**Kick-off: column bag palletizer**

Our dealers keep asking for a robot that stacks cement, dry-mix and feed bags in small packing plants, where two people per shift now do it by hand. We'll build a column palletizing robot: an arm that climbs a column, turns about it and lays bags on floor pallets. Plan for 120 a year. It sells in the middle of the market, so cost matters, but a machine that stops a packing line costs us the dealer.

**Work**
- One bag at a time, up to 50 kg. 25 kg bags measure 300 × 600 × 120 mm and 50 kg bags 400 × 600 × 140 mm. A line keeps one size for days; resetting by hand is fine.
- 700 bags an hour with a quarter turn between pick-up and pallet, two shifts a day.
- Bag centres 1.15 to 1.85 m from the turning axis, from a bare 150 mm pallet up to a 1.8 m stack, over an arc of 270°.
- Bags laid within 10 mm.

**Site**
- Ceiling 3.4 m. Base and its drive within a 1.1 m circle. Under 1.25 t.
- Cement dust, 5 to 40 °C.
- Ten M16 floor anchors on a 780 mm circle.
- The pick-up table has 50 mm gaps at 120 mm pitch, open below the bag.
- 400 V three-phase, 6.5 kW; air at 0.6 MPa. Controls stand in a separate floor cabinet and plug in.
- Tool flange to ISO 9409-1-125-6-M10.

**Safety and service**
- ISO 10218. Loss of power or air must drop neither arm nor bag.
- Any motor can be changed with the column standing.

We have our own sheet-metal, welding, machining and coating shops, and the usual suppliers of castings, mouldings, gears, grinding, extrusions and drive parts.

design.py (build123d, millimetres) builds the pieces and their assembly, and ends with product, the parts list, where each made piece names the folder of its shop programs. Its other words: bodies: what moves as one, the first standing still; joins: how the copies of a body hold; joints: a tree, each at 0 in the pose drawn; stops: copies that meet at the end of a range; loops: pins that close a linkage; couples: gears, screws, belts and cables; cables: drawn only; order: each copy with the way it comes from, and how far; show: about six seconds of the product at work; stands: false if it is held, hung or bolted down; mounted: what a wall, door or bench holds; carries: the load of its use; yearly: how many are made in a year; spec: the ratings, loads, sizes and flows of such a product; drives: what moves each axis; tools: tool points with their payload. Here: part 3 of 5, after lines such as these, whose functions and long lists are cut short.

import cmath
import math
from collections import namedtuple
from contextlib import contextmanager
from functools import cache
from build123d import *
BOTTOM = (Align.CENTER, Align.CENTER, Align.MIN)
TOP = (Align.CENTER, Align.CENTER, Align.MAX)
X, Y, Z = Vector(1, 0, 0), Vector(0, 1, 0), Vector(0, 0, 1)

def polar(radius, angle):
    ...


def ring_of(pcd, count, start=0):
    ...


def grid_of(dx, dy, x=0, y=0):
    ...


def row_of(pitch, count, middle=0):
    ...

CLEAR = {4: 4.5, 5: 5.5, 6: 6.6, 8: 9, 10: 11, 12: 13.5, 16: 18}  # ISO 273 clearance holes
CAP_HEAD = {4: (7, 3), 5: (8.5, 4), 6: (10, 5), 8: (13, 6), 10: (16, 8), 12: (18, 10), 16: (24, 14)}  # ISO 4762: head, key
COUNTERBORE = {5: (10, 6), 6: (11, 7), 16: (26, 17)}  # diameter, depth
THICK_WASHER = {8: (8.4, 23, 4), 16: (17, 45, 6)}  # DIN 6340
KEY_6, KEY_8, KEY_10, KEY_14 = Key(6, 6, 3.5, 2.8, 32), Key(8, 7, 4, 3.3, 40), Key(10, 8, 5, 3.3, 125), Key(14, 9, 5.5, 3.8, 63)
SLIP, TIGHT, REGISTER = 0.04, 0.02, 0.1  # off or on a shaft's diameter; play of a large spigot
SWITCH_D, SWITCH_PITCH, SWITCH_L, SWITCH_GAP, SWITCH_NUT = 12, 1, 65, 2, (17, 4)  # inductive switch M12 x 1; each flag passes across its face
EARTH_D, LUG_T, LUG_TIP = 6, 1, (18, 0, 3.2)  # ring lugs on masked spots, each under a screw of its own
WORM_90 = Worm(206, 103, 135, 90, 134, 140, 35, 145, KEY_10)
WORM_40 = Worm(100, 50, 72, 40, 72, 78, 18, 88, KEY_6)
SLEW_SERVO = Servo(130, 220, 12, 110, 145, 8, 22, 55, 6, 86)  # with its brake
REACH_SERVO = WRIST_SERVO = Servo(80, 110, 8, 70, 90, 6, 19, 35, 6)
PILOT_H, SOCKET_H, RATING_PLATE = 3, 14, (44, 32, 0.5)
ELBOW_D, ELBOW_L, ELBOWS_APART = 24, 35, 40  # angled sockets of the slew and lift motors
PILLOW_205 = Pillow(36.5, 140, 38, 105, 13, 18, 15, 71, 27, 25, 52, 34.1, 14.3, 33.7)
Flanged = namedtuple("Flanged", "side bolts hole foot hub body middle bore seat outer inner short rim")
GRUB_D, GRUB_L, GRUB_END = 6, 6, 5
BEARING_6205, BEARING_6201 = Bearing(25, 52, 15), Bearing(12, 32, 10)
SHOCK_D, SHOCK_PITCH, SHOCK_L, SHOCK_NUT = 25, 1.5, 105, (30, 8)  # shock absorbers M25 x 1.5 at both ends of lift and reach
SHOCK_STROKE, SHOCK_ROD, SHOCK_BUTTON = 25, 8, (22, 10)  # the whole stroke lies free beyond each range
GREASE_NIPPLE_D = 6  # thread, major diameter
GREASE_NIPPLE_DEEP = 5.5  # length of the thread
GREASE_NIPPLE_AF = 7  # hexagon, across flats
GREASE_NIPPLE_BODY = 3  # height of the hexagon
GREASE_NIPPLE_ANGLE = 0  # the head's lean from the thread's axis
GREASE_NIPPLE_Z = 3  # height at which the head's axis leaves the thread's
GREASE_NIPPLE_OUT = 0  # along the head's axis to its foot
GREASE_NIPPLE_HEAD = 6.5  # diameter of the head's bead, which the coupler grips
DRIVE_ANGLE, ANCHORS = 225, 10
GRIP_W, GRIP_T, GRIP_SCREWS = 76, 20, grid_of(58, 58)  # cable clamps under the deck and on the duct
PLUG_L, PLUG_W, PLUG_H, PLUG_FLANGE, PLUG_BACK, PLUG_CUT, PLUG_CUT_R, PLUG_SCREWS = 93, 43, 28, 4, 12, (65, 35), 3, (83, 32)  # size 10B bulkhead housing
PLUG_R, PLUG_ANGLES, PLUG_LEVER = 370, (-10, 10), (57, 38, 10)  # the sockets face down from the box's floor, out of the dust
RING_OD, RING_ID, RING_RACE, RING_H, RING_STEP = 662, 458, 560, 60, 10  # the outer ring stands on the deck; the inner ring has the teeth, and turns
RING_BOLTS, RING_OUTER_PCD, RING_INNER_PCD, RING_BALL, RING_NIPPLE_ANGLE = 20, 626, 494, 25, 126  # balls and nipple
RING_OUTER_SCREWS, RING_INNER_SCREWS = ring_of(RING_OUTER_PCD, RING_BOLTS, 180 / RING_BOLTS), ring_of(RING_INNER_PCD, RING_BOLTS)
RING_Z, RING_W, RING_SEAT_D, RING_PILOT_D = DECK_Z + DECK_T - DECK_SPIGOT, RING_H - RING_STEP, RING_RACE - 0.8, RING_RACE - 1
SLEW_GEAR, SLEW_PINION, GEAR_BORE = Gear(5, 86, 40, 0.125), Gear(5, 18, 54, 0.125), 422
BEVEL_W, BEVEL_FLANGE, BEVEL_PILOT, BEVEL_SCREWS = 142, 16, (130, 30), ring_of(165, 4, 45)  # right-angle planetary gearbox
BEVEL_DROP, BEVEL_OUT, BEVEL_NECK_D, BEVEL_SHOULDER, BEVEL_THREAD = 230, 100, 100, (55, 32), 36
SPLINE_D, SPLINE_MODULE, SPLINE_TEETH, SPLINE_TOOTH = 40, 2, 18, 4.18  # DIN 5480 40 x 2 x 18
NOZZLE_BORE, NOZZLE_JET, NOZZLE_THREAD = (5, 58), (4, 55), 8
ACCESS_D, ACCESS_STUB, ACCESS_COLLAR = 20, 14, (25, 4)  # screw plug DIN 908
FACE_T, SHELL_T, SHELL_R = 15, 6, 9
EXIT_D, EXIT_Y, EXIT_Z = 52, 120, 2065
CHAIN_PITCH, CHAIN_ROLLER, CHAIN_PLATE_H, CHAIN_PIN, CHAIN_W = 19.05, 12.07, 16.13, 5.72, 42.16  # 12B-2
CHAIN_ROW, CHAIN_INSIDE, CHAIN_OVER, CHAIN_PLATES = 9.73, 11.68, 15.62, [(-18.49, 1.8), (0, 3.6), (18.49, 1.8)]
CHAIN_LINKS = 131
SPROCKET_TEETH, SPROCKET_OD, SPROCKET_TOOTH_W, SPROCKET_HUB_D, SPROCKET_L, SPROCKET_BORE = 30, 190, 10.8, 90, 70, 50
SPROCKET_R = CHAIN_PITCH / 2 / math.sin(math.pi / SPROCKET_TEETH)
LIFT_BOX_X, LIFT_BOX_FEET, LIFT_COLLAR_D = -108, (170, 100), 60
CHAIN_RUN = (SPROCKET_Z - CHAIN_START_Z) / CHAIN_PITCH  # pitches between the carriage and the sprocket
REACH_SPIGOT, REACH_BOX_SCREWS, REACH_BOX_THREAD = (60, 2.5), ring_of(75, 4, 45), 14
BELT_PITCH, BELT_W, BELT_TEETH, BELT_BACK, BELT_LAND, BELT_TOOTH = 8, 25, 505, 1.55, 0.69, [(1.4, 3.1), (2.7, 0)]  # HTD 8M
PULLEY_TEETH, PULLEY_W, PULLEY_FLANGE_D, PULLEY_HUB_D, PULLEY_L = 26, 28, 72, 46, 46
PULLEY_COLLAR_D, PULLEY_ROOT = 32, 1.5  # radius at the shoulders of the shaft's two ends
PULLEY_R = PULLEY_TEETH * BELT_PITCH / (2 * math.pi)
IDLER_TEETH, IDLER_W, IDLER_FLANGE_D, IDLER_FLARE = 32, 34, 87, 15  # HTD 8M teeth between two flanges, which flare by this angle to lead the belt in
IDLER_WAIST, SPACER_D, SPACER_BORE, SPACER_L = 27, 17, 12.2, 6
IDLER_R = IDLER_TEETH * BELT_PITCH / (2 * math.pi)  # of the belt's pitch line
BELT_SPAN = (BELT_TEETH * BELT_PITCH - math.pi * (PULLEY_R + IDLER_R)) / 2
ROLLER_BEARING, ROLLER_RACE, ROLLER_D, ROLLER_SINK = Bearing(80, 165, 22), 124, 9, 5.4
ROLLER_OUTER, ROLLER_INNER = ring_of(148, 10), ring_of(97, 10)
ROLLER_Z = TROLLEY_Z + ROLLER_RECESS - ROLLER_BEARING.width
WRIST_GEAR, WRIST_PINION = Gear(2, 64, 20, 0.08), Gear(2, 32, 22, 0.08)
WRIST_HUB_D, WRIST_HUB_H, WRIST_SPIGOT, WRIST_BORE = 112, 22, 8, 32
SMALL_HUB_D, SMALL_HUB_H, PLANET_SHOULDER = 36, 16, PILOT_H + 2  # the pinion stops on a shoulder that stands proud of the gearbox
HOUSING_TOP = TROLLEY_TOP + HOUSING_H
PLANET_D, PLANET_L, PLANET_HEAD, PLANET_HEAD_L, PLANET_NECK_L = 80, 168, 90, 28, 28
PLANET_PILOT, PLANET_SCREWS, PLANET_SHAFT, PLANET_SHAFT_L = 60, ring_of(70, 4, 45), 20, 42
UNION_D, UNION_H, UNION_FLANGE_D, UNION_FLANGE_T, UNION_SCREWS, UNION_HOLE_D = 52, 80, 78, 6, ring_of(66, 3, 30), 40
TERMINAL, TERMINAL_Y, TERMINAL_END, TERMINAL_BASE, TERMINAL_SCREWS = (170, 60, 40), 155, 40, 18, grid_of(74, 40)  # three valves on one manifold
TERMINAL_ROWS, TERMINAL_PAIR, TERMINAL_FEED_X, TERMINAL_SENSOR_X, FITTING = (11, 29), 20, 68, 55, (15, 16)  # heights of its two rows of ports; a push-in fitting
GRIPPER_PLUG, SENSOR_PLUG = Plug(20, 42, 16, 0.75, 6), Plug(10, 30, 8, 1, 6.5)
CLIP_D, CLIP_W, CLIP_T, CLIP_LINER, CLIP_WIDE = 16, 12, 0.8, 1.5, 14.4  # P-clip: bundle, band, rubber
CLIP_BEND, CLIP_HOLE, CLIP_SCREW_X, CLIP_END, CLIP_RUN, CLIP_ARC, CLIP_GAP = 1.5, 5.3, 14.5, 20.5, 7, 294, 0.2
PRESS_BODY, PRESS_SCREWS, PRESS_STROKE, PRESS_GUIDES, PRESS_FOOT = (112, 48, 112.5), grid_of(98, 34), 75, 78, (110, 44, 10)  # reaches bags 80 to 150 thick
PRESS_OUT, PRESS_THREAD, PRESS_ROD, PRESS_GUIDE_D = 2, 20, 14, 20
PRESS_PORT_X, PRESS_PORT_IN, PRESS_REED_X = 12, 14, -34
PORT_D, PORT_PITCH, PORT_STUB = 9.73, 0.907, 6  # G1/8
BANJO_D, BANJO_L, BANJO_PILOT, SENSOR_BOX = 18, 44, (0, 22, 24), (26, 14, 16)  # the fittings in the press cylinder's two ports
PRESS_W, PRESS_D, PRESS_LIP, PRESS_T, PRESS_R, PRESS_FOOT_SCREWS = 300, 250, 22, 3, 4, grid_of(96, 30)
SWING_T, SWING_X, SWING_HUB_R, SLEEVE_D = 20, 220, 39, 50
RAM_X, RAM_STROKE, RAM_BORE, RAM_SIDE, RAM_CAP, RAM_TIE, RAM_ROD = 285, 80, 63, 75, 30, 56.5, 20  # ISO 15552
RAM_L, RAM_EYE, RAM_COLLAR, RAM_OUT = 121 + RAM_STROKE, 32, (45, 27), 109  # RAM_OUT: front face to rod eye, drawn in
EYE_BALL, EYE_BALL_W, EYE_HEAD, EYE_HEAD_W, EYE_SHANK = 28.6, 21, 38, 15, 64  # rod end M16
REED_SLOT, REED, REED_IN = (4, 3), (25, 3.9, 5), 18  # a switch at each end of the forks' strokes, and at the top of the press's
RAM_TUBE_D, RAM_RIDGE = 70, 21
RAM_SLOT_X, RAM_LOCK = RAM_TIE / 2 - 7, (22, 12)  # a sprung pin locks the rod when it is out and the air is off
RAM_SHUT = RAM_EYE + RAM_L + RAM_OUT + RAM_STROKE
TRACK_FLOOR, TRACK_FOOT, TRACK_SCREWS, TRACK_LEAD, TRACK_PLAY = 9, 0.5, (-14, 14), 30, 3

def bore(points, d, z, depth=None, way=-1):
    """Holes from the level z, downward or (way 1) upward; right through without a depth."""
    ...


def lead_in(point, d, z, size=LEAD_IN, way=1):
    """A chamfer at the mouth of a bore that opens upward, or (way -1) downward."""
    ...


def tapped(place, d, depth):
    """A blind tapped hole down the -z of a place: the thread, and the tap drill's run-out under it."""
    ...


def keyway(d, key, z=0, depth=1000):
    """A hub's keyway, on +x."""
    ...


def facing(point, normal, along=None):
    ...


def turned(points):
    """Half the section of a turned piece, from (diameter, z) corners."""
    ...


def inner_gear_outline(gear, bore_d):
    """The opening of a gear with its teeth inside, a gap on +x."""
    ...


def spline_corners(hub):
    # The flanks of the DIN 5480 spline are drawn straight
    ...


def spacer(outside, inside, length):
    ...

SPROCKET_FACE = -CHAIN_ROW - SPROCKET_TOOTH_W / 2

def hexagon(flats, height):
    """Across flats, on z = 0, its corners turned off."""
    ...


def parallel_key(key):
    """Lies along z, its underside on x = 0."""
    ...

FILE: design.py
def make_grease_nipple_nipple():
    lean = math.radians(GREASE_NIPPLE_ANGLE)
    along = (math.sin(lean), 0, math.cos(lean))
    with BuildPart() as nipple:
        Cylinder(GREASE_NIPPLE_D / 2, GREASE_NIPPLE_DEEP, align=(Align.CENTER, Align.CENTER, Align.MAX))
        chamfer(nipple.edges().group_by(Axis.Z)[0], 0.6)
        with BuildSketch():
            RegularPolygon(GREASE_NIPPLE_AF / 2, 6, major_radius=False, rotation=30)  # a flat faces +x
        extrude(amount=GREASE_NIPPLE_BODY)
        with BuildSketch(Plane(origin=(0, 0, GREASE_NIPPLE_Z), x_dir=(along[2], 0, -along[0]), z_dir=(0, -1, 0))):  # half the head
            f = GREASE_NIPPLE_OUT
            Polygon((0, 0), (3, 0), (3, f), (2.45, f + 1.4), (2.45, f + 2.8), (GREASE_NIPPLE_HEAD / 2, f + 3.8), (GREASE_NIPPLE_HEAD / 2, f + 4.9), (1.6, f + 7.5), (0, f + 7.5), align=None)
        revolve(axis=Axis((0, 0, GREASE_NIPPLE_Z), along))
        with Locations(Plane(origin=(0, 0, GREASE_NIPPLE_Z), x_dir=(along[2], 0, -along[0]), z_dir=along).offset(GREASE_NIPPLE_OUT + 7.5)):
            Cylinder(1, 1, mode=Mode.SUBTRACT)
            with Locations((0, 0, -0.9)):
                Sphere(0.9)  # the ball that closes it
        with Locations((0, 0, -GREASE_NIPPLE_DEEP)):
            Cylinder(1.25, GREASE_NIPPLE_DEEP + GREASE_NIPPLE_Z, align=(Align.CENTER, Align.CENTER, Align.MIN), mode=Mode.SUBTRACT)
    return nipple.part


def make_screw_plug():
    with BuildPart() as stopper:
        Cylinder(ACCESS_D / 2, ACCESS_STUB, align=TOP)
        Cylinder(ACCESS_COLLAR[0] / 2, ACCESS_COLLAR[1], align=BOTTOM)
        with BuildSketch(Plane.XY.offset(ACCESS_COLLAR[1])):
            RegularPolygon(5, 6, major_radius=False)
        extrude(amount=-7.5, mode=Mode.SUBTRACT)
    return stopper.part


@cache
def socket_head(d, height):
    """The head of a screw that belongs to a bought unit."""
    with BuildPart() as head:
        with BuildSketch():
            Circle(d / 2)
            RegularPolygon(0.28 * d, 6, major_radius=False, mode=Mode.SUBTRACT)
        extrude(amount=height)
    return head.part


def make_locking_sleeve():
    with BuildPart() as sleeve:
        add(spacer(SLEEVE_D, PILLOW_205.bore - SLIP, SWING_T))
        with Locations((0, 0, SWING_T)), PolarLocations((SLEEVE_D + PILLOW_205.bore) / 4, 8):
            Cylinder(4.5, 5, align=BOTTOM)
        with BuildSketch(Plane.XY.offset(SWING_T + 5)):
            with PolarLocations((SLEEVE_D + PILLOW_205.bore) / 4, 8):
                RegularPolygon(2.5, 6, major_radius=False)
        extrude(amount=-3, mode=Mode.SUBTRACT)
    return sleeve.part


# ================================================================ bought: bearings and guides
def race_ring(inside, outside, width, way_in=0, way_out=0, shift=0):
    """The row of balls or rollers is drawn as a ridge on the inner ring (way_out), in a groove of the outer ring (way_in)."""
    edge, middle = min(0.03 * width, 1.5), width / 2 + shift
    points = [(inside, edge), (inside + 2 * edge, 0), (outside - 2 * edge, 0), (outside, edge)]
    points += [(outside, middle - way_out), (outside + 2 * way_out, middle), (outside, middle + way_out)] if way_out else []
    points += [(outside, width - edge), (outside - 2 * edge, width), (inside + 2 * edge, width), (inside, width - edge)]
    points += [(inside, middle + way_in), (inside + 2 * way_in, middle), (inside, middle - way_in)] if way_in else []
    with BuildPart() as ring:
        revolve(turned(points), Axis.Z)
    return ring.part


def bearing_inner(size):
    return race_ring(size.bore, size.bore + 0.32 * (size.outside - size.bore), size.width)


def bearing_outer(size):
    with BuildPart() as ring:
        add(race_ring(size.bore + 0.32 * (size.outside - size.bore) + 0.1, size.outside, size.width))
        for z, way in ((0, 1), (size.width, -1)):  # the seals lie a little deep
            bore([(0, 0)], 0.75 * size.outside + 0.25 * size.bore, z, 0.6, way)
    return ring.part


def make_slewing_inner():
    with BuildPart() as ring:
        with Locations((0, 0, RING_STEP)):
            add(race_ring(RING_ID, RING_PILOT_D, RING_W, way_out=RING_BALL / 2, shift=-RING_STEP / 2))
            Cylinder(RING_INNER_PCD / 2, SLEW_GEAR.width, align=BOTTOM)
        extrude(Rot(0, 0, DRIVE_ANGLE) * inner_gear_outline(SLEW_GEAR, GEAR_BORE), RING_H, dir=Z, mode=Mode.SUBTRACT)
        bore(RING_INNER_SCREWS, CLEAR[16], RING_H)
        bore(RING_INNER_SCREWS, COUNTERBORE[16][0], RING_STEP, COUNTERBORE[16][1], way=1)
    return ring.part


RING_NIPPLE = facing((*polar(RING_OD / 2, RING_NIPPLE_ANGLE), RING_H / 2), polar(1, RING_NIPPLE_ANGLE))


def make_slewing_outer():
    with BuildPart() as ring:
        add(race_ring(RING_SEAT_D, RING_OD, RING_W, way_in=RING_BALL / 2, shift=RING_STEP / 2))
        bore(RING_OUTER_SCREWS, CLEAR[16], RING_W)
        bore(RING_OUTER_SCREWS, COUNTERBORE[16][0], RING_W, COUNTERBORE[16][1])
        tapped(RING_NIPPLE, GREASE_NIPPLE_D, NOZZLE_THREAD)
    return ring.part


def make_roller_outer():
    with BuildPart() as ring:
        add(race_ring(ROLLER_RACE + 0.1, ROLLER_BEARING.outside, ROLLER_BEARING.width, way_in=ROLLER_D / 2))
        bore(ROLLER_OUTER, CLEAR[5], 0, way=1)
        bore(ROLLER_OUTER, 9.5, 0, ROLLER_SINK, way=1)
    return ring.part


def make_roller_inner():
    with BuildPart() as ring:
        add(race_ring(ROLLER_BEARING.bore, ROLLER_RACE - 0.1, ROLLER_BEARING.width, way_out=ROLLER_D / 2))
        bore(ROLLER_INNER, CLEAR[5], 0, way=1)
    return ring.part


def pillow_housing(p):
    """Foot on z = 0, bolts along x, shaft along y; the insert's outer ring is drawn with it."""
    hub = p.top - p.height
    with BuildPart() as housing:
        with BuildSketch():
            RectangleRounded(p.length, p.width, 0.3 * p.width)
            with GridLocations(p.bolts, 1, 2, 1):
                SlotOverall(p.slot_length, p.slot, mode=Mode.SUBTRACT)
        extrude(amount=p.foot)
        with BuildSketch(Plane.XZ):
            with Locations((0, p.height)):
                Circle(hub)
            Polygon((-1.1 * hub, p.foot / 2), (1.1 * hub, p.foot / 2), (hub, p.height), (-hub, p.height), align=None)
        extrude(amount=p.body / 2, both=True)
        with Locations(Pos(0, 0, p.height) * Rot(0, 40, 0)):  # grease nipple
            Cylinder(3, hub + 6, align=BOTTOM)
        with Locations(facing((0, 0, p.height), Y)):
            Cylinder(p.rim / 2 + 0.05, p.width, mode=Mode.SUBTRACT)
        with Locations(*[facing((0, side * p.body / 2, p.height), Y) for side in (-1, 1)]):
            Cylinder(p.seat / 2, 8, mode=Mode.SUBTRACT)
    return housing.part


def flanged_housing(p):
    """Flange on z = 0, shaft along z; the insert's outer ring is drawn with it."""
    with BuildPart() as housing:
        with BuildSketch():
            RectangleRounded(p.side, p.side, (p.side - p.bolts) / 2)
        extrude(amount=p.foot)
        with Locations((0, 0, p.foot)):
            Cone(p.hub / 2, 0.46 * p.hub, p.body - p.foot, align=BOTTOM)
        with Locations(facing((0, 0, (p.foot + p.body) / 2), Y)):  # grease nipple
            Cylinder(3, p.hub / 2 + 8, align=BOTTOM)
        bore([(0, 0)], p.rim + 0.1, p.body)
        for way in (-1, 1):
            bore([(0, 0)], p.seat, p.middle + way * p.outer / 2, way=way)
        bore(grid_of(p.bolts, p.bolts), p.hole, p.foot)
    return housing.part


def insert_place(p):
    """The short end of a bearing unit's inner ring; z runs along the shaft, toward the grub screws."""
    return Pos(0, 0, p.middle - p.short) if isinstance(p, Flanged) else facing((0, p.short, p.height), -Y, X)


def grub_places(p):
    return [insert_place(p) * facing((*polar((p.bore - SLIP) / 2 + GRUB_L, angle), p.inner - GRUB_END), polar(1, angle)) for angle in (150, 30)]


def insert_inner(p):
    with BuildPart() as ring:
        add(insert_place(p) * race_ring(p.bore, p.rim, p.inner))
        with Locations(*grub_places(p)):
            Cylinder(GRUB_D / 2, GRUB_L + 1, align=TOP, mode=Mode.SUBTRACT)
    return ring.part


def rail_section(g, play):
    w, n, h = g.width / 2 + play, g.waist / 2 + play, g.height
    half = [(w, -play), (w, 0.45 * h), (n, 0.58 * h), (n, 0.68 * h), (w, 0.8 * h), (w, 0.95 * h + play), (w - 0.05 * h, h + play)]
    return Plane.YZ * Face(Wire.make_polygon(half + [(-y, z) for y, z in half[::-1]]))


def rail(g, length, count):
    with BuildPart() as bar:
        extrude(rail_section(g, 0), length / 2, both=True)
        with Locations((0, 0, g.height)), GridLocations(g.pitch, 1, count, 1):
            CounterBoreHole((g.screw + 1) / 2, g.head / 2, g.sink)
    return bar.part


def block(g):
    with BuildPart() as slider:
        with Locations((0, 0, g.top)):
            Box(g.steel, g.body, g.top - g.gap, align=TOP)
            Box(g.steel, g.block, g.flange, align=TOP)
        with Locations((0, 0, g.gap)):  # end caps with their seals
            Box(g.long, 0.97 * g.body, 0.95 * (g.top - g.gap), align=BOTTOM)
        extrude(rail_section(g, 0.1), g.long, both=True, mode=Mode.SUBTRACT)
        bore(grid_of(g.along, g.across), g.thread, g.top, g.deep)
    return slider.part


# ================================================================ bought: motors and gearboxes
def servo_sockets(m):
    """Mouths of the power and the encoder socket, on the motor's +y side; ahead of a round end cap they are angled toward the shaft."""
    top = m.side / 2 + SOCKET_H
    if m.cap:
        return [facing((x, top, 0.6 * m.length - ELBOW_L), -Z) for x in row_of(ELBOWS_APART, 2)]
    return [facing((0, top, share * m.length), Y) for share in (0.45, 0.86)]


def servo_stator(m):
    """Mounting face on z = 0, body along +z, with the encoder under its end cap."""
    room = CAP_HEAD[m.screw][0] / 2 + 1.5
    cut = m.side / 2 - polar(m.pcd / 2, 45)[0] + room
    with BuildPart() as motor:
        with BuildSketch():
            RectangleRounded(m.side, m.side, 0.06 * m.side)
        extrude(amount=m.flange)
        with BuildSketch():
            Rectangle(m.side, m.side)
            with GridLocations(m.side, m.side, 2, 2):
                RectangleRounded(2 * cut, 2 * cut, room + 1.5, mode=Mode.SUBTRACT)
        extrude(amount=0.74 * m.length)
        with BuildSketch(Plane.XY.offset(0.74 * m.length)):
            if m.cap:
                Circle(m.cap / 2)
            else:
                Rectangle(m.side - 2, m.side - 2)
                with GridLocations(m.side, m.side, 2, 2):
                    RectangleRounded(2 * cut + 1, 2 * cut + 1, room + 1.5, mode=Mode.SUBTRACT)
        extrude(amount=0.26 * m.length)
        if m.cap:
            fillet(motor.edges().sort_by(Axis.Z)[-1], 0.06 * m.side)
            with Locations(*servo_sockets(m)):
                Cylinder(ELBOW_D / 2 - 1, ELBOW_L, align=TOP)
            with Locations(*[(x, m.side / 2, 0.6 * m.length) for x in row_of(ELBOWS_APART, 2)]):
                Box(ELBOW_D, SOCKET_H + ELBOW_D / 2, ELBOW_D, align=(Align.CENTER, Align.MIN, Align.CENTER))
        else:
            with Locations(*servo_sockets(m)):
                Cylinder(0.1 * m.side + 1, SOCKET_H + 2, align=TOP)
        Cylinder(m.pilot / 2, PILOT_H, align=TOP)
        with Locations(facing((m.side / 2, 0, 0.55 * m.length), X, Y)):
            Box(*RATING_PLATE, align=BOTTOM)
        bore(ring_of(m.pcd, 4, 45), CLEAR[m.screw], m.flange)
        bore([(0, 0)], 0.5 * m.side + 1, m.flange, 0.55 * m.length + 0.2, way=1)
        bore([(0, 0)], m.shaft + 0.1, 0.9 * m.length)
    return motor.part


def servo_rotor(m):
    with BuildPart() as rotor:
        with Locations((0, 0, -m.shaft_length)):
            Cylinder(m.shaft / 2, m.shaft_length + 0.88 * m.length, align=BOTTOM)
            Box(m.shaft / 2 + 2.5, m.key, m.shaft_length - PILOT_H - 4, align=(Align.MIN, Align.CENTER, Align.MIN))
        with Locations((0, 0, m.flange + 0.1)):
            Cylinder(0.25 * m.side, 0.55 * m.length, align=BOTTOM)
    return rotor.part


def motor_socket(m, z):
    """The keyed bore of a gearbox's input, down from z."""
    bore([(0, 0)], m.shaft, z, m.shaft_length + 1)
    with Locations((0, 0, z)):
        Box(m.shaft / 2 + 2.8, m.key, m.shaft_length + 1, align=(Align.MIN, Align.CENTER, Align.MAX), mode=Mode.SUBTRACT)


def motor_face(w):
    """In a worm gearbox: the output turns about z, the worm lies along x, and the motor sits at its +x end."""
    return facing((w.flange, w.offset, 0), X, Y)


def worm_housing(w, m, feet, oil_plug, spigot=None):
    """feet: (place, thread, depth) of its tapped holes; spigot: diameter and height, where its +z side is an output flange."""
    rim, pocket = 0.26 * w.offset, 0.08 * w.width
    with BuildPart() as housing:
        with BuildSketch():
            with Locations((0, (w.top - w.base) / 2)):
                RectangleRounded(w.length, w.top + w.base, w.offset / 8)
        extrude(amount=w.width / 2, both=True)
        if spigot:
            with Locations((0, 0, w.width / 2)):
                Cylinder(spigot[0] / 2, spigot[1], align=BOTTOM)
        for side in (-1,) if spigot else (-1, 1):  # side pockets round the bearing cover, and their webs
            with BuildSketch(Plane.XY.offset(side * w.width / 2)):
                with Locations((0, (w.top - w.base) / 2)):
                    RectangleRounded(w.length - 2 * rim, w.top + w.base - 2 * rim, w.offset / 10)
                Circle(0.82 * w.offset, mode=Mode.SUBTRACT)
                with GridLocations(w.length / 5, 1, 3, 1):
                    Rectangle(w.offset / 12, 3 * w.length, mode=Mode.SUBTRACT)
            extrude(amount=-side * pocket, mode=Mode.SUBTRACT)
            bore([(0, 0)], 1.2 * w.offset, side * w.width / 2, 2, way=-side)
            with Locations(*[facing((x, y, side * w.width / 2), side * Z) for x, y in ring_of(1.42 * w.offset, 6)]):
                add(socket_head(0.16 * w.offset, 2))
        with Locations(oil_plug):
            add(socket_head(14, 3))
        with Locations(*[(-w.length / 2, 0, z) for z in row_of(w.width / 9, 5)]):  # cooling ribs
            Box(w.offset / 5, 3 * w.length, w.width / 16, mode=Mode.SUBTRACT)
        with Locations(motor_face(w)):
            Cylinder(0.42 * m.side, w.flange - w.length / 2 + 1, align=TOP)
        with BuildSketch(Plane(motor_face(w))):
            RectangleRounded(m.side, m.side, 0.06 * m.side)
        extrude(amount=-2 * m.screw)
        with Locations(motor_face(w)):
            bore([(0, 0)], m.pilot, 0, PILOT_H + 1)
            bore(ring_of(m.pcd, 4, 45), m.screw, 0, 2 * m.screw)
            bore([(0, 0)], m.shaft + 12.2, 0, m.shaft_length + 6.1)
            bore([(0, 0)], m.shaft + 20.2, 4.1 - m.shaft_length, 10.2)
            bore([(0, 0)], 0.44 * w.offset - 0.8, -m.shaft_length, w.flange + 0.35 * w.length + 0.1 - m.shaft_length)
        Cylinder(0.78 * w.offset + 1, 0.3 * w.width + 0.2, mode=Mode.SUBTRACT)
        Cylinder(0.72 * w.bore + 0.05, w.hollow, mode=Mode.SUBTRACT)
        for place, d, depth in feet:
            with Locations(place):
                Cylinder(d / 2, depth, align=TOP, mode=Mode.SUBTRACT)
    return housing.part


def worm_screw(w, m):
    """In the motor's coordinates; the thread is left undrawn."""
    with BuildPart() as worm:
        sleeve, collar, thread, end = m.shaft + 12, m.shaft + 20, 0.44 * w.offset - 1, -w.flange - 0.35 * w.length
        revolve(turned([(0, -PILOT_H - 2), (sleeve, -PILOT_H - 2), (sleeve, 4 - m.shaft_length), (collar, 4 - m.shaft_length), (collar, -6 - m.shaft_length), (thread, -6 - m.shaft_length), (thread, end), (0, end)]), Axis.Z)
        motor_socket(m, 0)
    return worm.part


def worm_wheel(w):
    with BuildPart() as wheel:
        Cylinder(0.78 * w.offset, 0.3 * w.width)
        Cylinder(0.72 * w.bore, w.hollow)
        bore([(0, 0)], w.bore, w.hollow)
        lead_in((0, 0), w.bore, -w.hollow / 2, PULLEY_ROOT, way=-1)
        keyway(w.bore, w.key, -w.hollow)
    return wheel.part


LIFT_FEET = [(facing((x, -WORM_90.base, z), -Y), 10, 18) for x, z in grid_of(*LIFT_BOX_FEET)]
REACH_TAPS = [(Pos(x, y, WORM_40.width / 2), 6, REACH_BOX_THREAD) for x, y in REACH_BOX_SCREWS]
LIFT_OIL, REACH_OIL = facing((0, WORM_90.top, 0), Y), facing((-10, -WORM_40.base, -12), -Y)
BEVEL_MOTOR_FACE = facing((BEVEL_OUT, 0, -BEVEL_DROP), X, -Z)
BEVEL_END = BEVEL_SHOULDER[1] + SLEW_PINION.width - 1
PLANET_SPLIT = 70  # where the input stage meets the output carrier


def bevel_carrier(play):
    """Half the section of the output's shaft and carrier; the gears are left undrawn."""
    steps = [(SPLINE_D, -BEVEL_DROP - 30 - play), (SPLINE_D, -100 - play), (110, -100 - play), (110, play - 20), (BEVEL_SHOULDER[0], play - 20), BEVEL_SHOULDER]
    return turned([(0, steps[0][1]), *[(d + play, z) for d, z in steps], (0, BEVEL_SHOULDER[1])])


def bevel_input(play):
    """The same for the input, in the motor's coordinates."""
    sleeve, end = SLEW_SERVO.shaft + 12 + play, SPLINE_D / 2 + 0.2 - BEVEL_OUT
    return turned([(0, -PILOT_H - 1), (sleeve, -PILOT_H - 1), (sleeve, end + 20 + play), (50 + play, end + 20 + play), (50 + play, end - 2 * play), (0, end - 2 * play)])


def make_bevel_housing():
    """Output face on z = 0, body below it, motor toward +x."""
    m = SLEW_SERVO
    with BuildPart() as housing:
        Cylinder(BEVEL_PILOT[0] / 2, BEVEL_PILOT[1], align=BOTTOM)
        chamfer(housing.edges().sort_by(Axis.Z)[-1], 1)
        with BuildSketch():
            RectangleRounded(BEVEL_W, BEVEL_W, 12)
        extrude(amount=-BEVEL_FLANGE)
        Cylinder(BEVEL_W / 2 - 1, BEVEL_DROP + BEVEL_W / 2, align=TOP)
        with BuildSketch(Plane(BEVEL_MOTOR_FACE)):
            RectangleRounded(m.side, m.side, 0.06 * m.side)
        extrude(amount=-2 * m.screw)
        with Locations(BEVEL_MOTOR_FACE):
            Cylinder(BEVEL_NECK_D / 2, BEVEL_OUT, align=TOP)
            bore([(0, 0)], m.pilot, 0, PILOT_H + 1)
            bore(ring_of(m.pcd, 4, 45), m.screw, 0, 2 * m.screw)
        bore(BEVEL_SCREWS, CLEAR[10], 0, BEVEL_FLANGE)
        revolve(bevel_carrier(0.1), Axis.Z, mode=Mode.SUBTRACT)
        revolve(BEVEL_MOTOR_FACE * bevel_input(0.1), Axis(BEVEL_MOTOR_FACE), mode=Mode.SUBTRACT)
    return housing.part


def make_bevel_input():
    with BuildPart() as shaft:
        revolve(bevel_input(0), Axis.Z)
        motor_socket(SLEW_SERVO, 0)
    return shaft.part


def make_bevel_output():
    with BuildPart() as carrier:
        revolve(bevel_carrier(0), Axis.Z)
        with BuildSketch(Plane.XY.offset(BEVEL_SHOULDER[1])):
            Polygon(*spline_corners(hub=False), align=None)
        extrude(amount=BEVEL_END - BEVEL_SHOULDER[1])
        bore([(0, 0)], 16, BEVEL_END, BEVEL_THREAD)
    return carrier.part


def make_planetary_housing():
    """Output face on z = 0, motor face on top."""
    m = WRIST_SERVO
    with BuildPart() as housing:
        Cylinder(PLANET_PILOT / 2, PILOT_H, align=TOP)
        Cylinder(PLANET_D / 2, PLANET_L - PLANET_HEAD_L, align=BOTTOM)
        for side, z in ((PLANET_D, PLANET_L - PLANET_HEAD_L - PLANET_NECK_L), (PLANET_D, PLANET_L - PLANET_HEAD_L - 10), (PLANET_HEAD, PLANET_L - PLANET_HEAD_L + 4), (PLANET_HEAD, PLANET_L)):
            with BuildSketch(Plane.XY.offset(z)):
                RectangleRounded(side, side, 0.18 * side)
        loft(ruled=True)
        with Locations(facing((PLANET_HEAD / 2, 0, PLANET_L - PLANET_HEAD_L / 2 - 4), X)):  # way in to the clamping screw
            Cylinder(7, 8, align=TOP, mode=Mode.SUBTRACT)
        bore([(0, 0)], m.pilot, PLANET_L, PILOT_H + 1)
        bore(ring_of(m.pcd, 4, 45), m.screw, PLANET_L, 14)
        bore(PLANET_SCREWS, 6, 0, 12, way=1)
        bore([(0, 0)], m.shaft + 12.2, PLANET_L, PLANET_L - PLANET_SPLIT)
        bore([(0, 0)], 56.2, PLANET_SPLIT + 30.1, PLANET_SPLIT + 10.2)
        bore([(0, 0)], PLANET_SHAFT + 5.1, PLANET_L)
    return housing.part


def make_planetary_input():
    """In the motor's coordinates; the gears are left undrawn."""
    with BuildPart() as sun:
        with Locations((0, 0, -PILOT_H - 2)):
            Cylinder(WRIST_SERVO.shaft / 2 + 6, PLANET_L - PLANET_SPLIT - PILOT_H - 3, align=TOP)
        with Locations((0, 0, PLANET_SPLIT + 0.2 - PLANET_L)):
            Cylinder(26, 29.8, align=BOTTOM)
        motor_socket(WRIST_SERVO, 0)
    return sun.part


def make_planetary_output():
    with BuildPart() as carrier:
        revolve(turned([(0, -PLANET_SHAFT_L), (PLANET_SHAFT, -PLANET_SHAFT_L), (PLANET_SHAFT, -PLANET_SHOULDER), (PLANET_SHAFT + 5, -PLANET_SHOULDER), (PLANET_SHAFT + 5, 20), (56, 20), (56, PLANET_SPLIT), (0, PLANET_SPLIT)]), Axis.Z)
        add(Pos(PLANET_SHAFT / 2 - KEY_6.seat, 0, -(PLANET_SHAFT_L + PLANET_SHOULDER) / 2) * parallel_key(KEY_6))
        bore([(0, 0)], 8, -PLANET_SHAFT_L, 18, way=1)
    return carrier.part


# ================================================================ bought: chain and belt
SET_SCREW_Z, SET_SCREW_L = SPROCKET_FACE + SPROCKET_L - 20, 16


def make_sprocket():
    """Turns about z, with a tooth gap on +x and its rows either side of z = 0."""
    seat, spread = 0.505 * CHAIN_ROLLER + 0.1, 25
    with BuildPart() as sprocket:
        with BuildSketch(mode=Mode.PRIVATE) as gap:
            Circle(seat)
            x, y = polar(seat, 90 + spread)
            Polygon((x, -y), (x + 20, -y - 20 * math.tan(math.radians(spread))), (x + 20, y + 20 * math.tan(math.radians(spread))), (x, y), align=None)
            split(bisect_by=Plane.YZ.offset(SPROCKET_OD / 2 - SPROCKET_R + 0.5), keep=Keep.BOTTOM)
        with BuildSketch(*[Plane.XY.offset(side * CHAIN_ROW) for side in (-1, 1)]):
            Circle(SPROCKET_OD / 2)
            with PolarLocations(SPROCKET_R, SPROCKET_TEETH):
                add(gap.sketch, mode=Mode.SUBTRACT)
        extrude(amount=SPROCKET_TOOTH_W / 2, both=True)
        Cylinder(SPROCKET_R - CHAIN_PLATE_H / 2 - 3, 2 * CHAIN_ROW)
        with Locations((0, 0, SPROCKET_FACE)):
            Cylinder(SPROCKET_HUB_D / 2, SPROCKET_L, align=BOTTOM)
        bore([(0, 0)], SPROCKET_BORE, SPROCKET_L)
        keyway(SPROCKET_BORE, KEY_14, SPROCKET_FACE)
        with Locations(facing((0, 0, SET_SCREW_Z), X)):  # set screw over the key
            Cylinder(4, SPROCKET_HUB_D, align=BOTTOM, mode=Mode.SUBTRACT)
    return sprocket.part


def chain_pin(k):
    """The k-th pin from the carriage, about the sprocket's axis: up the -x side, over the top and down again."""
    s = k - CHAIN_RUN
    if s < 0:
        return Vector(-SPROCKET_R, s * CHAIN_PITCH)
    if s < SPROCKET_TEETH / 2:
        return Vector(*polar(SPROCKET_R, 180 - s * 360 / SPROCKET_TEETH))
    return Vector(SPROCKET_R, (SPROCKET_TEETH / 2 - s) * CHAIN_PITCH)


def make_lift_chain():
    ends = [(-CHAIN_PITCH / 2, 0), (CHAIN_PITCH / 2, 0)]
    with BuildPart() as outer:
        for z, thick in CHAIN_PLATES:
            with BuildSketch(Plane.XY.offset(z)):
                SlotCenterToCenter(CHAIN_PITCH, 0.88 * CHAIN_PLATE_H)
            extrude(amount=thick / 2, both=True)
        with Locations(*ends):
            Cylinder(CHAIN_PIN / 2, CHAIN_W)
    with BuildPart() as inner:
        with BuildSketch():
            SlotCenterToCenter(CHAIN_PITCH, CHAIN_PLATE_H)
        extrude(amount=CHAIN_OVER / 2, both=True)
        Box(3 * CHAIN_PITCH, CHAIN_PITCH, CHAIN_INSIDE, mode=Mode.SUBTRACT)
        with Locations(*ends):
            Cylinder(CHAIN_ROLLER / 2, CHAIN_INSIDE)
        bore(ends, CHAIN_PIN + 0.1, CHAIN_W)
    links = []
    for k in range(CHAIN_LINKS):
        place = facing((chain_pin(k) + chain_pin(k + 1)) / 2, Z, chain_pin(k + 1) - chain_pin(k))
        links += [inner.part.solid().moved(place * Pos(0, 0, side * CHAIN_ROW)) for side in (-1, 1)] if k % 2 else [outer.part.solid().moved(place)]
    return Part(Compound(links).wrapped)


BELT_WRAP = 180 + 2 * math.degrees(math.atan((IDLER_R - PULLEY_R) / BELT_SPAN))  # on the idler
IDLER_CENTRE = Vector(BELT_SPAN, IDLER_R - PULLEY_R)


def belt_point(s, out):
    """s along the belt from under the pulley, which is at the origin; out from its pitch line."""
    on_idler = math.radians(BELT_WRAP) * IDLER_R
    if s < BELT_SPAN:
        return Vector(s, -PULLEY_R - out)
    if s < BELT_SPAN + on_idler:
        return IDLER_CENTRE + Vector(*polar(IDLER_R + out, math.degrees((s - BELT_SPAN) / IDLER_R) - 90))
    if s < 2 * BELT_SPAN + on_idler:
        return IDLER_CENTRE + Vector(*polar(IDLER_R + out, BELT_WRAP - 90)) + Vector(*polar(s - BELT_SPAN - on_idler, BELT_WRAP))
    return Vector(*polar(PULLEY_R + out, BELT_WRAP - 90 + math.degrees((s - 2 * BELT_SPAN - on_idler) / PULLEY_R)))


def make_belt():
    tooth = [(-u, depth) for u, depth in BELT_TOOTH[::-1]] + BELT_TOOTH
    length = 2 * BELT_SPAN + math.radians(BELT_WRAP) * IDLER_R + math.radians(360 - BELT_WRAP) * PULLEY_R
    inside = [belt_point((k * length / BELT_TEETH + u) % length, -BELT_LAND - depth) for k in range(BELT_TEETH) for u, depth in tooth]
    with BuildLine() as back:
        for centre, r, angles in ((IDLER_CENTRE, IDLER_R, (-90, 0, BELT_WRAP - 90)), (Vector(), PULLEY_R, (BELT_WRAP - 90, 180, 270))):
            ThreePointArc(*[centre + Vector(*polar(r + BELT_BACK, angle)) for angle in angles])
        for angle in (-90, BELT_WRAP - 90):
            Line(polar(PULLEY_R + BELT_BACK, angle), IDLER_CENTRE + Vector(*polar(IDLER_R + BELT_BACK, angle)))
    with BuildPart() as belt:
        extrude(Pos(0, 0, -BELT_W / 2) * Face(back.wire(), [Wire.make_polygon(inside)]), BELT_W, dir=Z)
    return belt.part


def pulley_rim(pitch_r):
    return pitch_r - BELT_LAND - 0.05


def pulley_section(pitch_r, teeth):
    """Teeth for the HTD 8M belt, a groove on +x."""
    with BuildSketch() as section:
        Circle(pulley_rim(pitch_r))
        with PolarLocations(pulley_rim(pitch_r), teeth):
            Polygon((0.3, -3.1), (0.3, 3.1), (-3.4, 1.6), (-3.4, -1.6), align=None, mode=Mode.SUBTRACT)
    return section.sketch


def make_pulley():
    """Its teeth lie either side of z = 0, a groove on +x, and its hub toward +z."""
    with BuildPart() as pulley:
        extrude(pulley_section(PULLEY_R, PULLEY_TEETH), PULLEY_W / 2, both=True)
        with Locations((0, 0, -PULLEY_W / 2 - 1), (0, 0, PULLEY_W / 2 + 1)):
            Cylinder(PULLEY_FLANGE_D / 2, 2)
        with Locations((0, 0, -PULLEY_W / 2 - 2)):
            Cylinder(PULLEY_HUB_D / 2, PULLEY_L, align=BOTTOM)
        bore([(0, 0)], WORM_40.bore, PULLEY_L)
        lead_in((0, 0), WORM_40.bore, -PULLEY_W / 2 - 2, PULLEY_ROOT, way=-1)
        keyway(WORM_40.bore, KEY_6, -PULLEY_L)
    return pulley.part


def make_idler():
    """Its teeth lie either side of z = 0, a groove on +x; each end has a flange and a seat for a 6201 bearing."""
    seat, rim = BEARING_6201.outside - TIGHT, pulley_rim(IDLER_R)
    flare = (IDLER_FLANGE_D / 2 - rim) * math.tan(math.radians(IDLER_FLARE))
    with BuildPart() as idler:
        revolve(turned([(0, PULLEY_W / 2), (2 * rim, PULLEY_W / 2), (IDLER_FLANGE_D, PULLEY_W / 2 + flare), (IDLER_FLANGE_D, IDLER_W / 2), (0, IDLER_W / 2)]), Axis.Z)
        extrude(pulley_section(IDLER_R, IDLER_TEETH), PULLEY_W / 2)
        bore([(0, 0)], IDLER_WAIST, IDLER_W / 2)
        bore([(0, 0)], seat, SPACER_L / 2, way=1)
        lead_in((0, 0), seat, IDLER_W / 2)
        mirror(about=Plane.XY)
    return idler.part


def track_link(t, end=False):
    """A link of a cable chain, from its pin at the origin along x; an end link has a floor with two threaded inserts, and a comb to tie each lead to."""
    r, trim, half = t.height / 2, t.height / 4, t.width / 2
    with BuildPart() as link:
        with BuildSketch(Plane.XY.offset(half - t.wall)):
            with Locations((t.pitch / 2, 0)):
                SlotCenterToCenter(t.pitch, t.height)
        extrude(amount=t.wall)
        for x, z, way in ((0, half, -1), (t.pitch, half - t.wall, 1)):  # the neighbours' cheeks lap here
            with BuildSketch(Plane.XY.offset(z)):
                with Locations((x, 0)):
                    Circle(r + 0.3)
                    Rectangle(2 * trim, t.height)
            extrude(amount=way * (t.wall / 2 + 0.1), mode=Mode.SUBTRACT)
        bore([(0, 0)], t.pin - TIGHT, half)
        bore([(t.pitch, 0)], t.pin + 0.2, half)
        mirror(about=Plane.XY)
        for side in (-1,) if end else (-1, 1):
            deep, proud = (TRACK_FLOOR, TRACK_FOOT) if end else (t.bar, 0)
            with Locations((t.pitch / 2, side * (r + proud - deep / 2))):
                Box(0.42 * t.pitch, deep, t.width - 2 * t.wall)
        if end:
            with Locations(*[(t.pitch / 2, TRACK_FLOOR - r - TRACK_FOOT - 2, z) for z in row_of(11, 4)]):
                Box(0.75 * t.pitch, 4, 6)
            with Locations(*[facing((t.pitch / 2, -r - TRACK_FOOT, z), -Y) for z in TRACK_SCREWS]):
                Cylinder(3, TRACK_FLOOR, align=TOP, mode=Mode.SUBTRACT)
    return link.part


def track_pins(t):
    with BuildPart() as pins:
        with Locations(*[(0, 0, side * (t.width - t.wall + 0.5) / 2) for side in (-1, 1)]):
            Cylinder(t.pin / 2, t.wall + 0.5)
    return pins.part


# ================================================================ bought: air and electrics
RAM_ELBOW = 22
RAM_PORTS = [Vector(RAM_SIDE / 2 + 12, 0, z) for z in (RAM_EYE + RAM_CAP / 2, RAM_EYE + RAM_L - RAM_CAP / 2)]  # elbows with speed valves
RAM_REEDS = [facing((-RAM_SLOT_X, REED_SLOT[1] + 1.5 - RAM_SIDE / 2, z), -Y, Z) for z in (RAM_EYE + RAM_CAP + REED_IN, RAM_EYE + RAM_L - RAM_CAP - REED_IN)]


def make_ram_barrel():
    """Its rear eye is at the origin, about x, and its rod leaves along z."""
    front = RAM_EYE + RAM_L
    with BuildPart() as barrel:
        for z in (RAM_EYE - 10, front - RAM_CAP):
            with BuildSketch(Plane.XY.offset(z)):
                RectangleRounded(RAM_SIDE, RAM_SIDE, 6)
            extrude(amount=RAM_CAP + 10 * (z < RAM_EYE))
        with BuildSketch(Plane.XY.offset(RAM_EYE)):
            Circle(RAM_TUBE_D / 2)
            with GridLocations(RAM_SIDE - 3 - RAM_RIDGE, RAM_SIDE - 3 - RAM_RIDGE, 2, 2):  # a ridge over each tie screw
                RectangleRounded(RAM_RIDGE, RAM_RIDGE, 4)
            with PolarLocations(RAM_SIDE / 2 - 1.5, 4), GridLocations(1, 2 * RAM_SLOT_X, 1, 2):
                Rectangle(2 * REED_SLOT[1], REED_SLOT[0], mode=Mode.SUBTRACT)
        extrude(amount=RAM_L)
        with Locations((0, 0, front)):
            Cylinder(RAM_COLLAR[0] / 2, RAM_COLLAR[1], align=BOTTOM)
        with BuildSketch(Plane.YZ):
            Circle(EYE_HEAD / 2)
            Polygon((-EYE_HEAD / 2 + 1, -4), (EYE_HEAD / 2 - 1, -4), (EYE_HEAD / 2, RAM_EYE - 9), (-EYE_HEAD / 2, RAM_EYE - 9), align=None)
        extrude(amount=EYE_HEAD_W / 2, both=True)
        Sphere(EYE_BALL / 2 + 0.05, mode=Mode.SUBTRACT)
        bore(grid_of(RAM_TIE, RAM_TIE) + ring_of(RAM_TIE - 5, 4), 11, RAM_EYE - 10, 5, way=1)
        with Locations(*[facing((x, y, RAM_EYE - 5), -Z) for x, y in grid_of(RAM_TIE, RAM_TIE)]):
            add(socket_head(10, 6))
        with Locations(facing((0, RAM_SIDE / 2, front - RAM_CAP / 2), Y)):
            Cylinder(RAM_LOCK[0] / 2, RAM_LOCK[1], align=BOTTOM)
        bore([(0, 0)], RAM_BORE, front - RAM_CAP, RAM_L - 2 * RAM_CAP)
        bore([(0, 0)], RAM_ROD + 0.1, front - RAM_CAP, way=1)
        for port in RAM_PORTS:
            with Locations(facing(port + 10 * X, X)):
                Cylinder(9, 23, align=TOP)
            with Locations(facing(port, -Y)):
                Cylinder(7, RAM_ELBOW, align=BOTTOM)
    return barrel.part

def make_ram_rod():
    """Drawn out, in the barrel's coordinates, with its lock nut and rod end."""
    piston, shank = RAM_EYE + RAM_L - RAM_CAP - 0.1, RAM_SHUT - EYE_SHANK
    with BuildPart() as ram:
        with Locations((0, 0, piston)):
            Cylinder(RAM_BORE / 2 - 0.05, RAM_L - 2 * RAM_CAP - RAM_STROKE - 0.2, align=TOP)
            Cylinder(RAM_ROD / 2, shank - piston, align=BOTTOM)
        add(Pos(0, 0, shank - 8) * hexagon(24, 16))
        with Locations((0, 0, shank)):
            Cone(11, 7.4, EYE_SHANK - 15, align=BOTTOM)
        with Locations(facing((0, 0, RAM_SHUT), X)):
            Cylinder(EYE_HEAD / 2, EYE_HEAD_W)
            Sphere(EYE_BALL / 2 + 0.05, mode=Mode.SUBTRACT)
    return ram.part


def make_ram_ball():
    with BuildPart() as ball:
        Sphere(EYE_BALL / 2)
        Cylinder(EYE_BALL, EYE_BALL_W, mode=Mode.INTERSECT)
        bore([(0, 0)], 16.05, EYE_BALL)
    return ball.part


PRESS_PORTS = [facing((side * PRESS_PORT_X, PRESS_BODY[1] / 2, z), Y, -side * X) for side, z in ((-1, -PRESS_PORT_IN), (1, PRESS_PORT_IN - PRESS_BODY[2]))]  # over and under the piston
PRESS_RODS = [((-PRESS_GUIDES / 2, 0), PRESS_GUIDE_D), ((0, 0), PRESS_ROD), ((PRESS_GUIDES / 2, 0), PRESS_GUIDE_D)]
PRESS_REED = facing((PRESS_REED_X, PRESS_BODY[1] / 2 - REED_SLOT[1], -REED_IN), Y, Z)


def make_press_cylinder():
    """Hangs from z = 0."""
    with BuildPart() as body:
        Box(*PRESS_BODY, align=TOP)
        fillet(body.edges().filter_by(Axis.Z), 3)
        with Locations(*PRESS_PORTS):
            Cylinder(PORT_D / 2, PORT_STUB + 1, align=TOP, mode=Mode.SUBTRACT)
        with Locations((PRESS_REED_X, PRESS_BODY[1] / 2)):
            Box(REED_SLOT[0], 2 * REED_SLOT[1], PRESS_BODY[2], align=TOP, mode=Mode.SUBTRACT)
        bore(PRESS_SCREWS, 8, 0, PRESS_THREAD)
        for point, d in PRESS_RODS:
            bore([point], d + 0.1, -4)
        bore([(0, 0)], 32, -4, PRESS_STROKE + 10.2)
    return body.part


def make_press_rods():
    """Drawn in."""
    piston, foot = -4.1, -PRESS_BODY[2] - PRESS_OUT
    with BuildPart() as rods:
        with Locations((0, 0, foot)):
            Box(*PRESS_FOOT, align=TOP)
        for point, d in PRESS_RODS:
            with Locations((*point, piston)):
                Cylinder(d / 2, piston - foot, align=TOP)
        with Locations((0, 0, piston)):
            Cylinder(15.95, 10, align=TOP)
        bore(PRESS_FOOT_SCREWS, 8, foot)
    return rods.part


def make_reed_switch():
    with BuildPart() as switch:
        Box(*REED, align=BOTTOM)
    return switch.part


def banjo():
    """A speed valve with its thread down from z = 0, its hose at the top, and a branch for the 4 mm pilot tube toward +y."""
    with BuildPart() as body:
        Cylinder(PORT_D / 2, PORT_STUB, align=TOP)
        add(hexagon(BANJO_D - 1, 6))
        Cylinder(BANJO_D / 2, BANJO_L - 10, align=BOTTOM)
        Cylinder(FITTING[0] / 2, BANJO_L, align=BOTTOM)
        with Locations(facing(BANJO_PILOT, Y)):
            Cylinder(4.5, BANJO_PILOT[1], align=TOP)
    return body.part


def make_press_check_valve():
    """Keeps the air over the piston until the pilot tube has pressure, or its bleed button is pushed."""
    with BuildPart() as valve:
        add(banjo())
        with Locations(facing((0, 0, BANJO_PILOT[2]), -X)):
            Cylinder(3, BANJO_D / 2 + 4, align=BOTTOM)
    return valve.part


SENSOR_LEAD = (BANJO_D / 4 - SENSOR_BOX[0], 0, BANJO_PILOT[2] + SENSOR_BOX[2] / 2)


def make_press_sensor():
    """Switches when the air under the piston has run out, and so wherever the press has stalled on the bag."""
    with BuildPart() as sensor:
        add(banjo())
        with Locations((0, 0, BANJO_PILOT[2])):
            Box(*SENSOR_BOX, align=(Align.MAX, Align.CENTER, Align.CENTER))
    return sensor.part


TERMINAL_ENDS = [Pos(), Rot(0, 0, 180)]  # a fork's two hoses and two leads start at each
FORK_OUTLETS = [[end * facing((TERMINAL[0] / 2, y, TERMINAL_ROWS[0]), X) for y in row_of(TERMINAL_PAIR, 2)] for end in TERMINAL_ENDS]
FORK_SOCKETS = [[end * facing((TERMINAL[0] / 2, y, TERMINAL_ROWS[1]), X) for y in row_of(TERMINAL_PAIR, 2)] for end in TERMINAL_ENDS]
PRESS_OUTLETS = [facing((side * PRESS_PORT_X, TERMINAL[1] / 2, TERMINAL_BASE / 2), Y) for side in (-1, 1)]
PRESS_SOCKETS = [facing((side * TERMINAL_SENSOR_X, TERMINAL[1] / 2, TERMINAL_ROWS[1]), Y) for side in (-1, 1)]
TERMINAL_INLET, TERMINAL_SOCKET = (facing((side * TERMINAL_FEED_X, -TERMINAL[1] / 2, TERMINAL_ROWS[1]), -Y) for side in (1, -1))
SOCKETS = [(TERMINAL_SOCKET, GRIPPER_PLUG), *[(place, SENSOR_PLUG) for place in sum(FORK_SOCKETS, PRESS_SOCKETS)]]


def make_valve_terminal():
    """Its manifold shares out the air, and joins the commons of the coils and the switches."""
    length, width, height = TERMINAL
    with BuildPart() as terminal:
        Box(length, width, TERMINAL_BASE, align=BOTTOM)
        with GridLocations(length - TERMINAL_END, 1, 2, 1):
            Box(TERMINAL_END, width, height, align=BOTTOM)
        with GridLocations(TERMINAL_PAIR, 1, 3, 1):  # the valves
            Box(TERMINAL_PAIR - 2, width - 2, height - 2, align=BOTTOM)
        with Locations(*sum(FORK_OUTLETS, PRESS_OUTLETS)):
            Cylinder(FITTING[0] / 2, FITTING[1], align=BOTTOM)
        with Locations(TERMINAL_INLET):
            Cylinder(FITTING[0] / 2 + 1, FITTING[1], align=BOTTOM)
        with Locations(*[facing((side * TERMINAL_FEED_X, width / 2, TERMINAL_ROWS[0]), Y) for side in (-1, 1)]):  # silencers
            Cone(7, 5, FITTING[1], align=BOTTOM)
        for place, size in SOCKETS:
            with Locations(place):
                Cylinder(size.thread / 2, size.reach + 2, align=TOP, mode=Mode.SUBTRACT)
        bore(TERMINAL_SCREWS, CLEAR[5], height)
    return terminal.part


def round_plug(size):
    """Its threaded ring goes down from z = 0, and its lead leaves at the top; key and pins are left undrawn."""
    with BuildPart() as body:
        Cylinder(size.d / 2, 0.7 * size.length, align=BOTTOM)
        Cylinder(0.35 * size.d, size.length, align=BOTTOM)
        Cylinder(size.thread / 2, size.reach, align=TOP)
    return body.part


CLIP_Z = CLIP_D / 2 + CLIP_LINER + CLIP_T  # of the bundle, which runs along y


def make_clip_band():
    loop, bend, leg = CLIP_Z - CLIP_T / 2, CLIP_BEND + CLIP_T / 2, 1.5 * CLIP_T + CLIP_GAP
    fall = math.degrees(math.asin((CLIP_Z - leg - bend) / (loop + bend)))
    knee = polar(loop + bend, fall)[0]
    with BuildPart() as band:
        with BuildLine(Plane.XZ) as path:
            Line((CLIP_END, CLIP_T / 2), (0, CLIP_T / 2))
            CenterArc((0, CLIP_Z), loop, -90, -270 - fall)
            CenterArc((knee, leg + bend), bend, 180 - fall, 90 + fall)
            Line((knee, leg), (CLIP_END, leg))
        with BuildSketch(Plane(facing((CLIP_END, 0, CLIP_T / 2), -X, Y))):
            Rectangle(CLIP_W, CLIP_T)
        sweep(path=path.line)
        bore([(CLIP_SCREW_X, 0)], CLIP_HOLE, CLIP_Z / 2)
        fillet(band.edges().filter_by(Axis.Z).group_by(Axis.X)[-1], 0.4 * CLIP_W)
    return band.part


def make_clip_liner():
    with BuildPart() as liner:
        with BuildSketch(Plane.YZ) as channel:  # it grips the band's edges
            with Locations((0, CLIP_T + CLIP_LINER)):
                Rectangle(CLIP_WIDE, 2 * CLIP_T + CLIP_LINER, align=(Align.CENTER, Align.MAX))
            with Locations((0, CLIP_T / 2)):
                Rectangle(CLIP_W + 0.1, CLIP_T + 0.1, mode=Mode.SUBTRACT)
            Rectangle(CLIP_W - 4, 2 * CLIP_T, align=(Align.CENTER, Align.MAX), mode=Mode.SUBTRACT)
        extrude(amount=CLIP_RUN)
        revolve(channel.sketch, Axis((0, 0, CLIP_Z), Y), CLIP_ARC)
        split(bisect_by=Plane.XY)
    return liner.part


UNION_STUB = HOUSING_TOP - (ROLLER_Z + ROLLER_BEARING.width + WRIST_HUB_H + WRIST_GEAR.width) + 15
UNION_PORTS = [Vector(x, 0, UNION_H + 16) for x in (-10, 10)]  # air inlet, cable gland
ROTOR_PORTS, ROTOR_PORT_L = [(7.5, 16), (-8.5, 13)], 10  # x and diameter of the push-in port, and of the gland of the slip ring's lead


def make_union_stator():
    with BuildPart() as stator:
        Cylinder(UNION_FLANGE_D / 2, UNION_FLANGE_T, align=BOTTOM)
        Cylinder(UNION_D / 2, UNION_H, align=BOTTOM)
        chamfer(stator.edges().sort_by(Axis.Z)[-1], 2)
        with Locations(*UNION_PORTS):
            Cylinder(8, 16, align=TOP)
        bore(UNION_SCREWS, CLEAR[5], UNION_FLANGE_T)
        bore([(0, 0)], WRIST_BORE, UNION_H - 10)
        bore([(0, 0)], WRIST_BORE + 8.2, UNION_H - 10, 40.2)
    return stator.part


def make_union_rotor():
    with BuildPart() as rotor:
        Cylinder(WRIST_BORE / 2 - 0.05, UNION_H - 10.1, align=BOTTOM)
        with Locations((0, 0, -UNION_STUB)):  # its stub stands free in the gear's bore
            Cylinder(WRIST_BORE / 2 - 0.5, UNION_STUB, align=BOTTOM)
            Box(WRIST_BORE / 2 + 2.8, KEY_8.width - 0.1, 14, align=(Align.MIN, Align.CENTER, Align.MIN))  # its dog, in the gear's keyway
        for x, d in ROTOR_PORTS:
            with Locations((x, 0, -UNION_STUB)):
                Cylinder(d / 2 - 0.5, ROTOR_PORT_L, align=TOP)
        with Locations((0, 0, UNION_H - 10.1)):
            Cylinder(WRIST_BORE / 2 + 4, 40, align=TOP)
    return rotor.part


def make_switch():
    """Its sensing face is z = 0, and its cable leaves at the top."""
    with BuildPart() as switch:
        Cylinder(SWITCH_D / 2, SWITCH_L - 5, align=BOTTOM)
        Cylinder(4, SWITCH_L, align=BOTTOM)
    return switch.part


def make_cable_clamp():
    """A split frame whose rubber insert grips each lead."""
    with BuildPart() as clamp:
        with BuildSketch():
            RectangleRounded(GRIP_W, GRIP_W, 8)
        extrude(amount=GRIP_T)
        bore(GRIP_SCREWS, CLEAR[6], GRIP_T)
        for line in [BOND, *[line for name, line in LINES.items() if ENDS[name][0] > 1]]:
            bore([(line.across, line.up)], line.d, GRIP_T)
    return clamp.part


def make_earth_lug():
    """Its ring lies on z = 0, and its barrel points along x."""
    with BuildPart() as lug:
        Cylinder(EARTH_D, LUG_T, align=BOTTOM)
        Box(10, 5, LUG_T, align=(Align.MIN, Align.CENTER, Align.MIN))
        with Locations(facing(LUG_TIP, X)):
            Cylinder(3, 10, align=TOP)
        bore([(0, 0)], EARTH_D + 0.4, LUG_T)
    return lug.part


def make_socket():
    with BuildPart() as socket:
        with BuildSketch():
            RectangleRounded(PLUG_W, PLUG_L, 4)
        extrude(amount=PLUG_FLANGE)
        with BuildSketch():
            RectangleRounded(PLUG_W, PLUG_CUT[0] + 8, 5)
        extrude(amount=PLUG_H)
        with BuildSketch():
            RectangleRounded(PLUG_CUT[1] - 1, PLUG_CUT[0] - 1, 3)
        extrude(amount=-PLUG_BACK)
        with BuildSketch(Plane.XY.offset(PLUG_H)):
            RectangleRounded(PLUG_W - 6, PLUG_CUT[0] + 2, 3)
            Rectangle(PLUG_CUT[1] - 8, PLUG_CUT[0] - 14, mode=Mode.SUBTRACT)
        extrude(amount=-14, mode=Mode.SUBTRACT)
        with BuildSketch(Plane.XY.offset(PLUG_H / 2)):  # two locking levers
            with GridLocations(1, PLUG_L + 8 - PLUG_LEVER[1], 1, 2):
                RectangleRounded(*PLUG_LEVER[:2], 3)
            Rectangle(PLUG_W, PLUG_L + 1, mode=Mode.SUBTRACT)
        extrude(amount=PLUG_LEVER[2])
        bore([(x, y) for x in (-7, 7) for y in row_of(9, 5)], 3.5, PLUG_H, 10)
        bore(grid_of(PLUG_SCREWS[1], PLUG_SCREWS[0]), CLEAR[4], PLUG_FLANGE)
    return socket.part


def gland(d, stub, inside):
    """A fitting with its thread down from z = 0."""
    with BuildPart() as body:
        Cylinder(d / 2, stub, align=TOP)
        add(hexagon(d + 4, 6))
        Cylinder(d / 2 + 1, 24, align=BOTTOM)
        fillet(body.edges().sort_by(Axis.Z)[-1], 3)
        bore([(0, 0)], inside, 24)
    return body.part


def make_grommet():
    with BuildPart() as grommet:
        revolve(turned([(EXIT_D - 6, -SHELL_T - 3), (EXIT_D + 8, -SHELL_T - 3), (EXIT_D + 8, -SHELL_T), (EXIT_D, -SHELL_T), (EXIT_D, 0), (EXIT_D + 8, 0), (EXIT_D + 8, 3), (EXIT_D - 6, 3)]), Axis.Z)
    return grommet.part


# ================================================================ places, in the order of assembly
# Each weldment is straightened, machined and coated before anything is screwed to it. Screws in tapped holes, earth screws apart, are set
# with medium thread locker. The column's box is welded and its rail seats are milled; then the flange is welded on with a 6 mm fillet all round,
# and faced square to those seats. The counterweight is lowered by eye bolts onto its two parking bolts, screwed home, and the carriage stands on
# a trestle, until the lift chain has been pinned on through the upper hatch; then the bolts are drawn and stowed.
AT, BODIES, JOINS, BENCHES = {}, {"base": []}, [], [[]]
OVER = Rot(180, 0, 0)


def xyz(vector):
    return [round(value, 4) + 0 for value in Vector(vector)]


def at(place, point=(0, 0, 0)):
    return (place * Pos(point)).position


def heading(place, way=Z):
    return at(place, way) - place.position


def lay(name, body, *places):
    """Records copies of a piece on a body, and gives their names."""
    first = len(AT.setdefault(name, []))
    AT[name] += places
    names = [f"{name}-{first + k + 1}" for k in range(len(places))]
    BODIES.setdefault(body, []).extend(names)
    return names


def put(names, way=Z, travel=100, path=None):
    """The next step of assembly: these copies come from that side."""
    BENCHES[-1].append({"put": names, "path": [xyz(move) for move in path]} if path else {"put": names, "from": xyz(way), "travel": travel})
    return names


def fit(name, body, places, way=None, travel=100, to=(), by="weld"):
    """Lays and puts copies, each from its own +z unless a way is given, and joins them to others."""
    names = lay(name, body, *places)
    ways = [xyz(heading(place) if way is None else way) for place in places]
    for side in sorted(set(map(tuple, ways))):
        put([copy for copy, other in zip(names, ways) if tuple(other) == side], side, travel)
    JOINS.extend([copy, other, by] for copy in names for other in to)
    return names


def spots(frame, points, z, turn=Pos()):
    return [frame * Pos(x, y, z) * turn for x, y in points]


def screws(name, body, frame, points, z, turn=Pos(), then=()):
    """then: the way out, where a screw is still shut in once it has left its hole."""
    places, length = spots(frame, points, z, turn), int(name.split("x")[-1])
    if then:
        return put(lay(name, body, *places), path=[(length + 2) * heading(places[0]), *then])
    return fit(name, body, places, travel=length + 2)


@contextmanager
def bench(name, way=Z, travel=100, path=None):
    """What is put inside is built aside, and then comes in as one."""
    BENCHES.append([])
    yield
    steps = BENCHES.pop()
    BENCHES[-1].append({"group": name, "steps": steps})
    put([f"@{name}"], way, travel, path)


def front_view(x, y, z):
    """For plates that face the arm: x to the right, y up, thickness toward -y."""
    return facing((x, y, z), -Y, X)


def side_view(x, y, z):
    """For plates that stand along the arm: x toward the column, y up, thickness toward +x."""
    return facing((x, y, z), X, Y)


def end_screw(d, length, body, face):
    fit(f"Thick washer M{d}", body, [face], travel=20)
    screws(f"Hex bolt M{d}x{length}", body, face, [(0, 0)], THICK_WASHER[d][2])


def fit_keys(body, shaft, seats):
    for z, d, key in seats:
        fit(f"Key {key.width}", body, [shaft * Pos(d / 2 - key.seat, 0, z)], heading(shaft, X), 20)


def fit_shock(body, tip, nut):
    """tip: where its button meets the stop; nut: the place of its lock nut."""
    place = tip * Pos(0, 0, -SHOCK_STROKE - SHOCK_BUTTON[1])
    put(lay("Shock absorber", body, place) + lay("Shock absorber rod", body, place), heading(place), SHOCK_L + 5)
    fit("Shock absorber nut", body, [nut], travel=SHOCK_L - 15)


def fit_servo(axis, m, body, face, turn=0):
    put(lay(f"{axis} motor", body, face * Rot(0, 0, turn)) + lay(f"{axis} motor rotor", f"{axis.lower()} rotor", face), heading(face), m.shaft_length + 5)
    screws(f"Cap screw M{m.screw}x{ {8: 25, 6: 20}[m.screw]}", body, face, ring_of(m.pcd, 4, 45), m.flange)
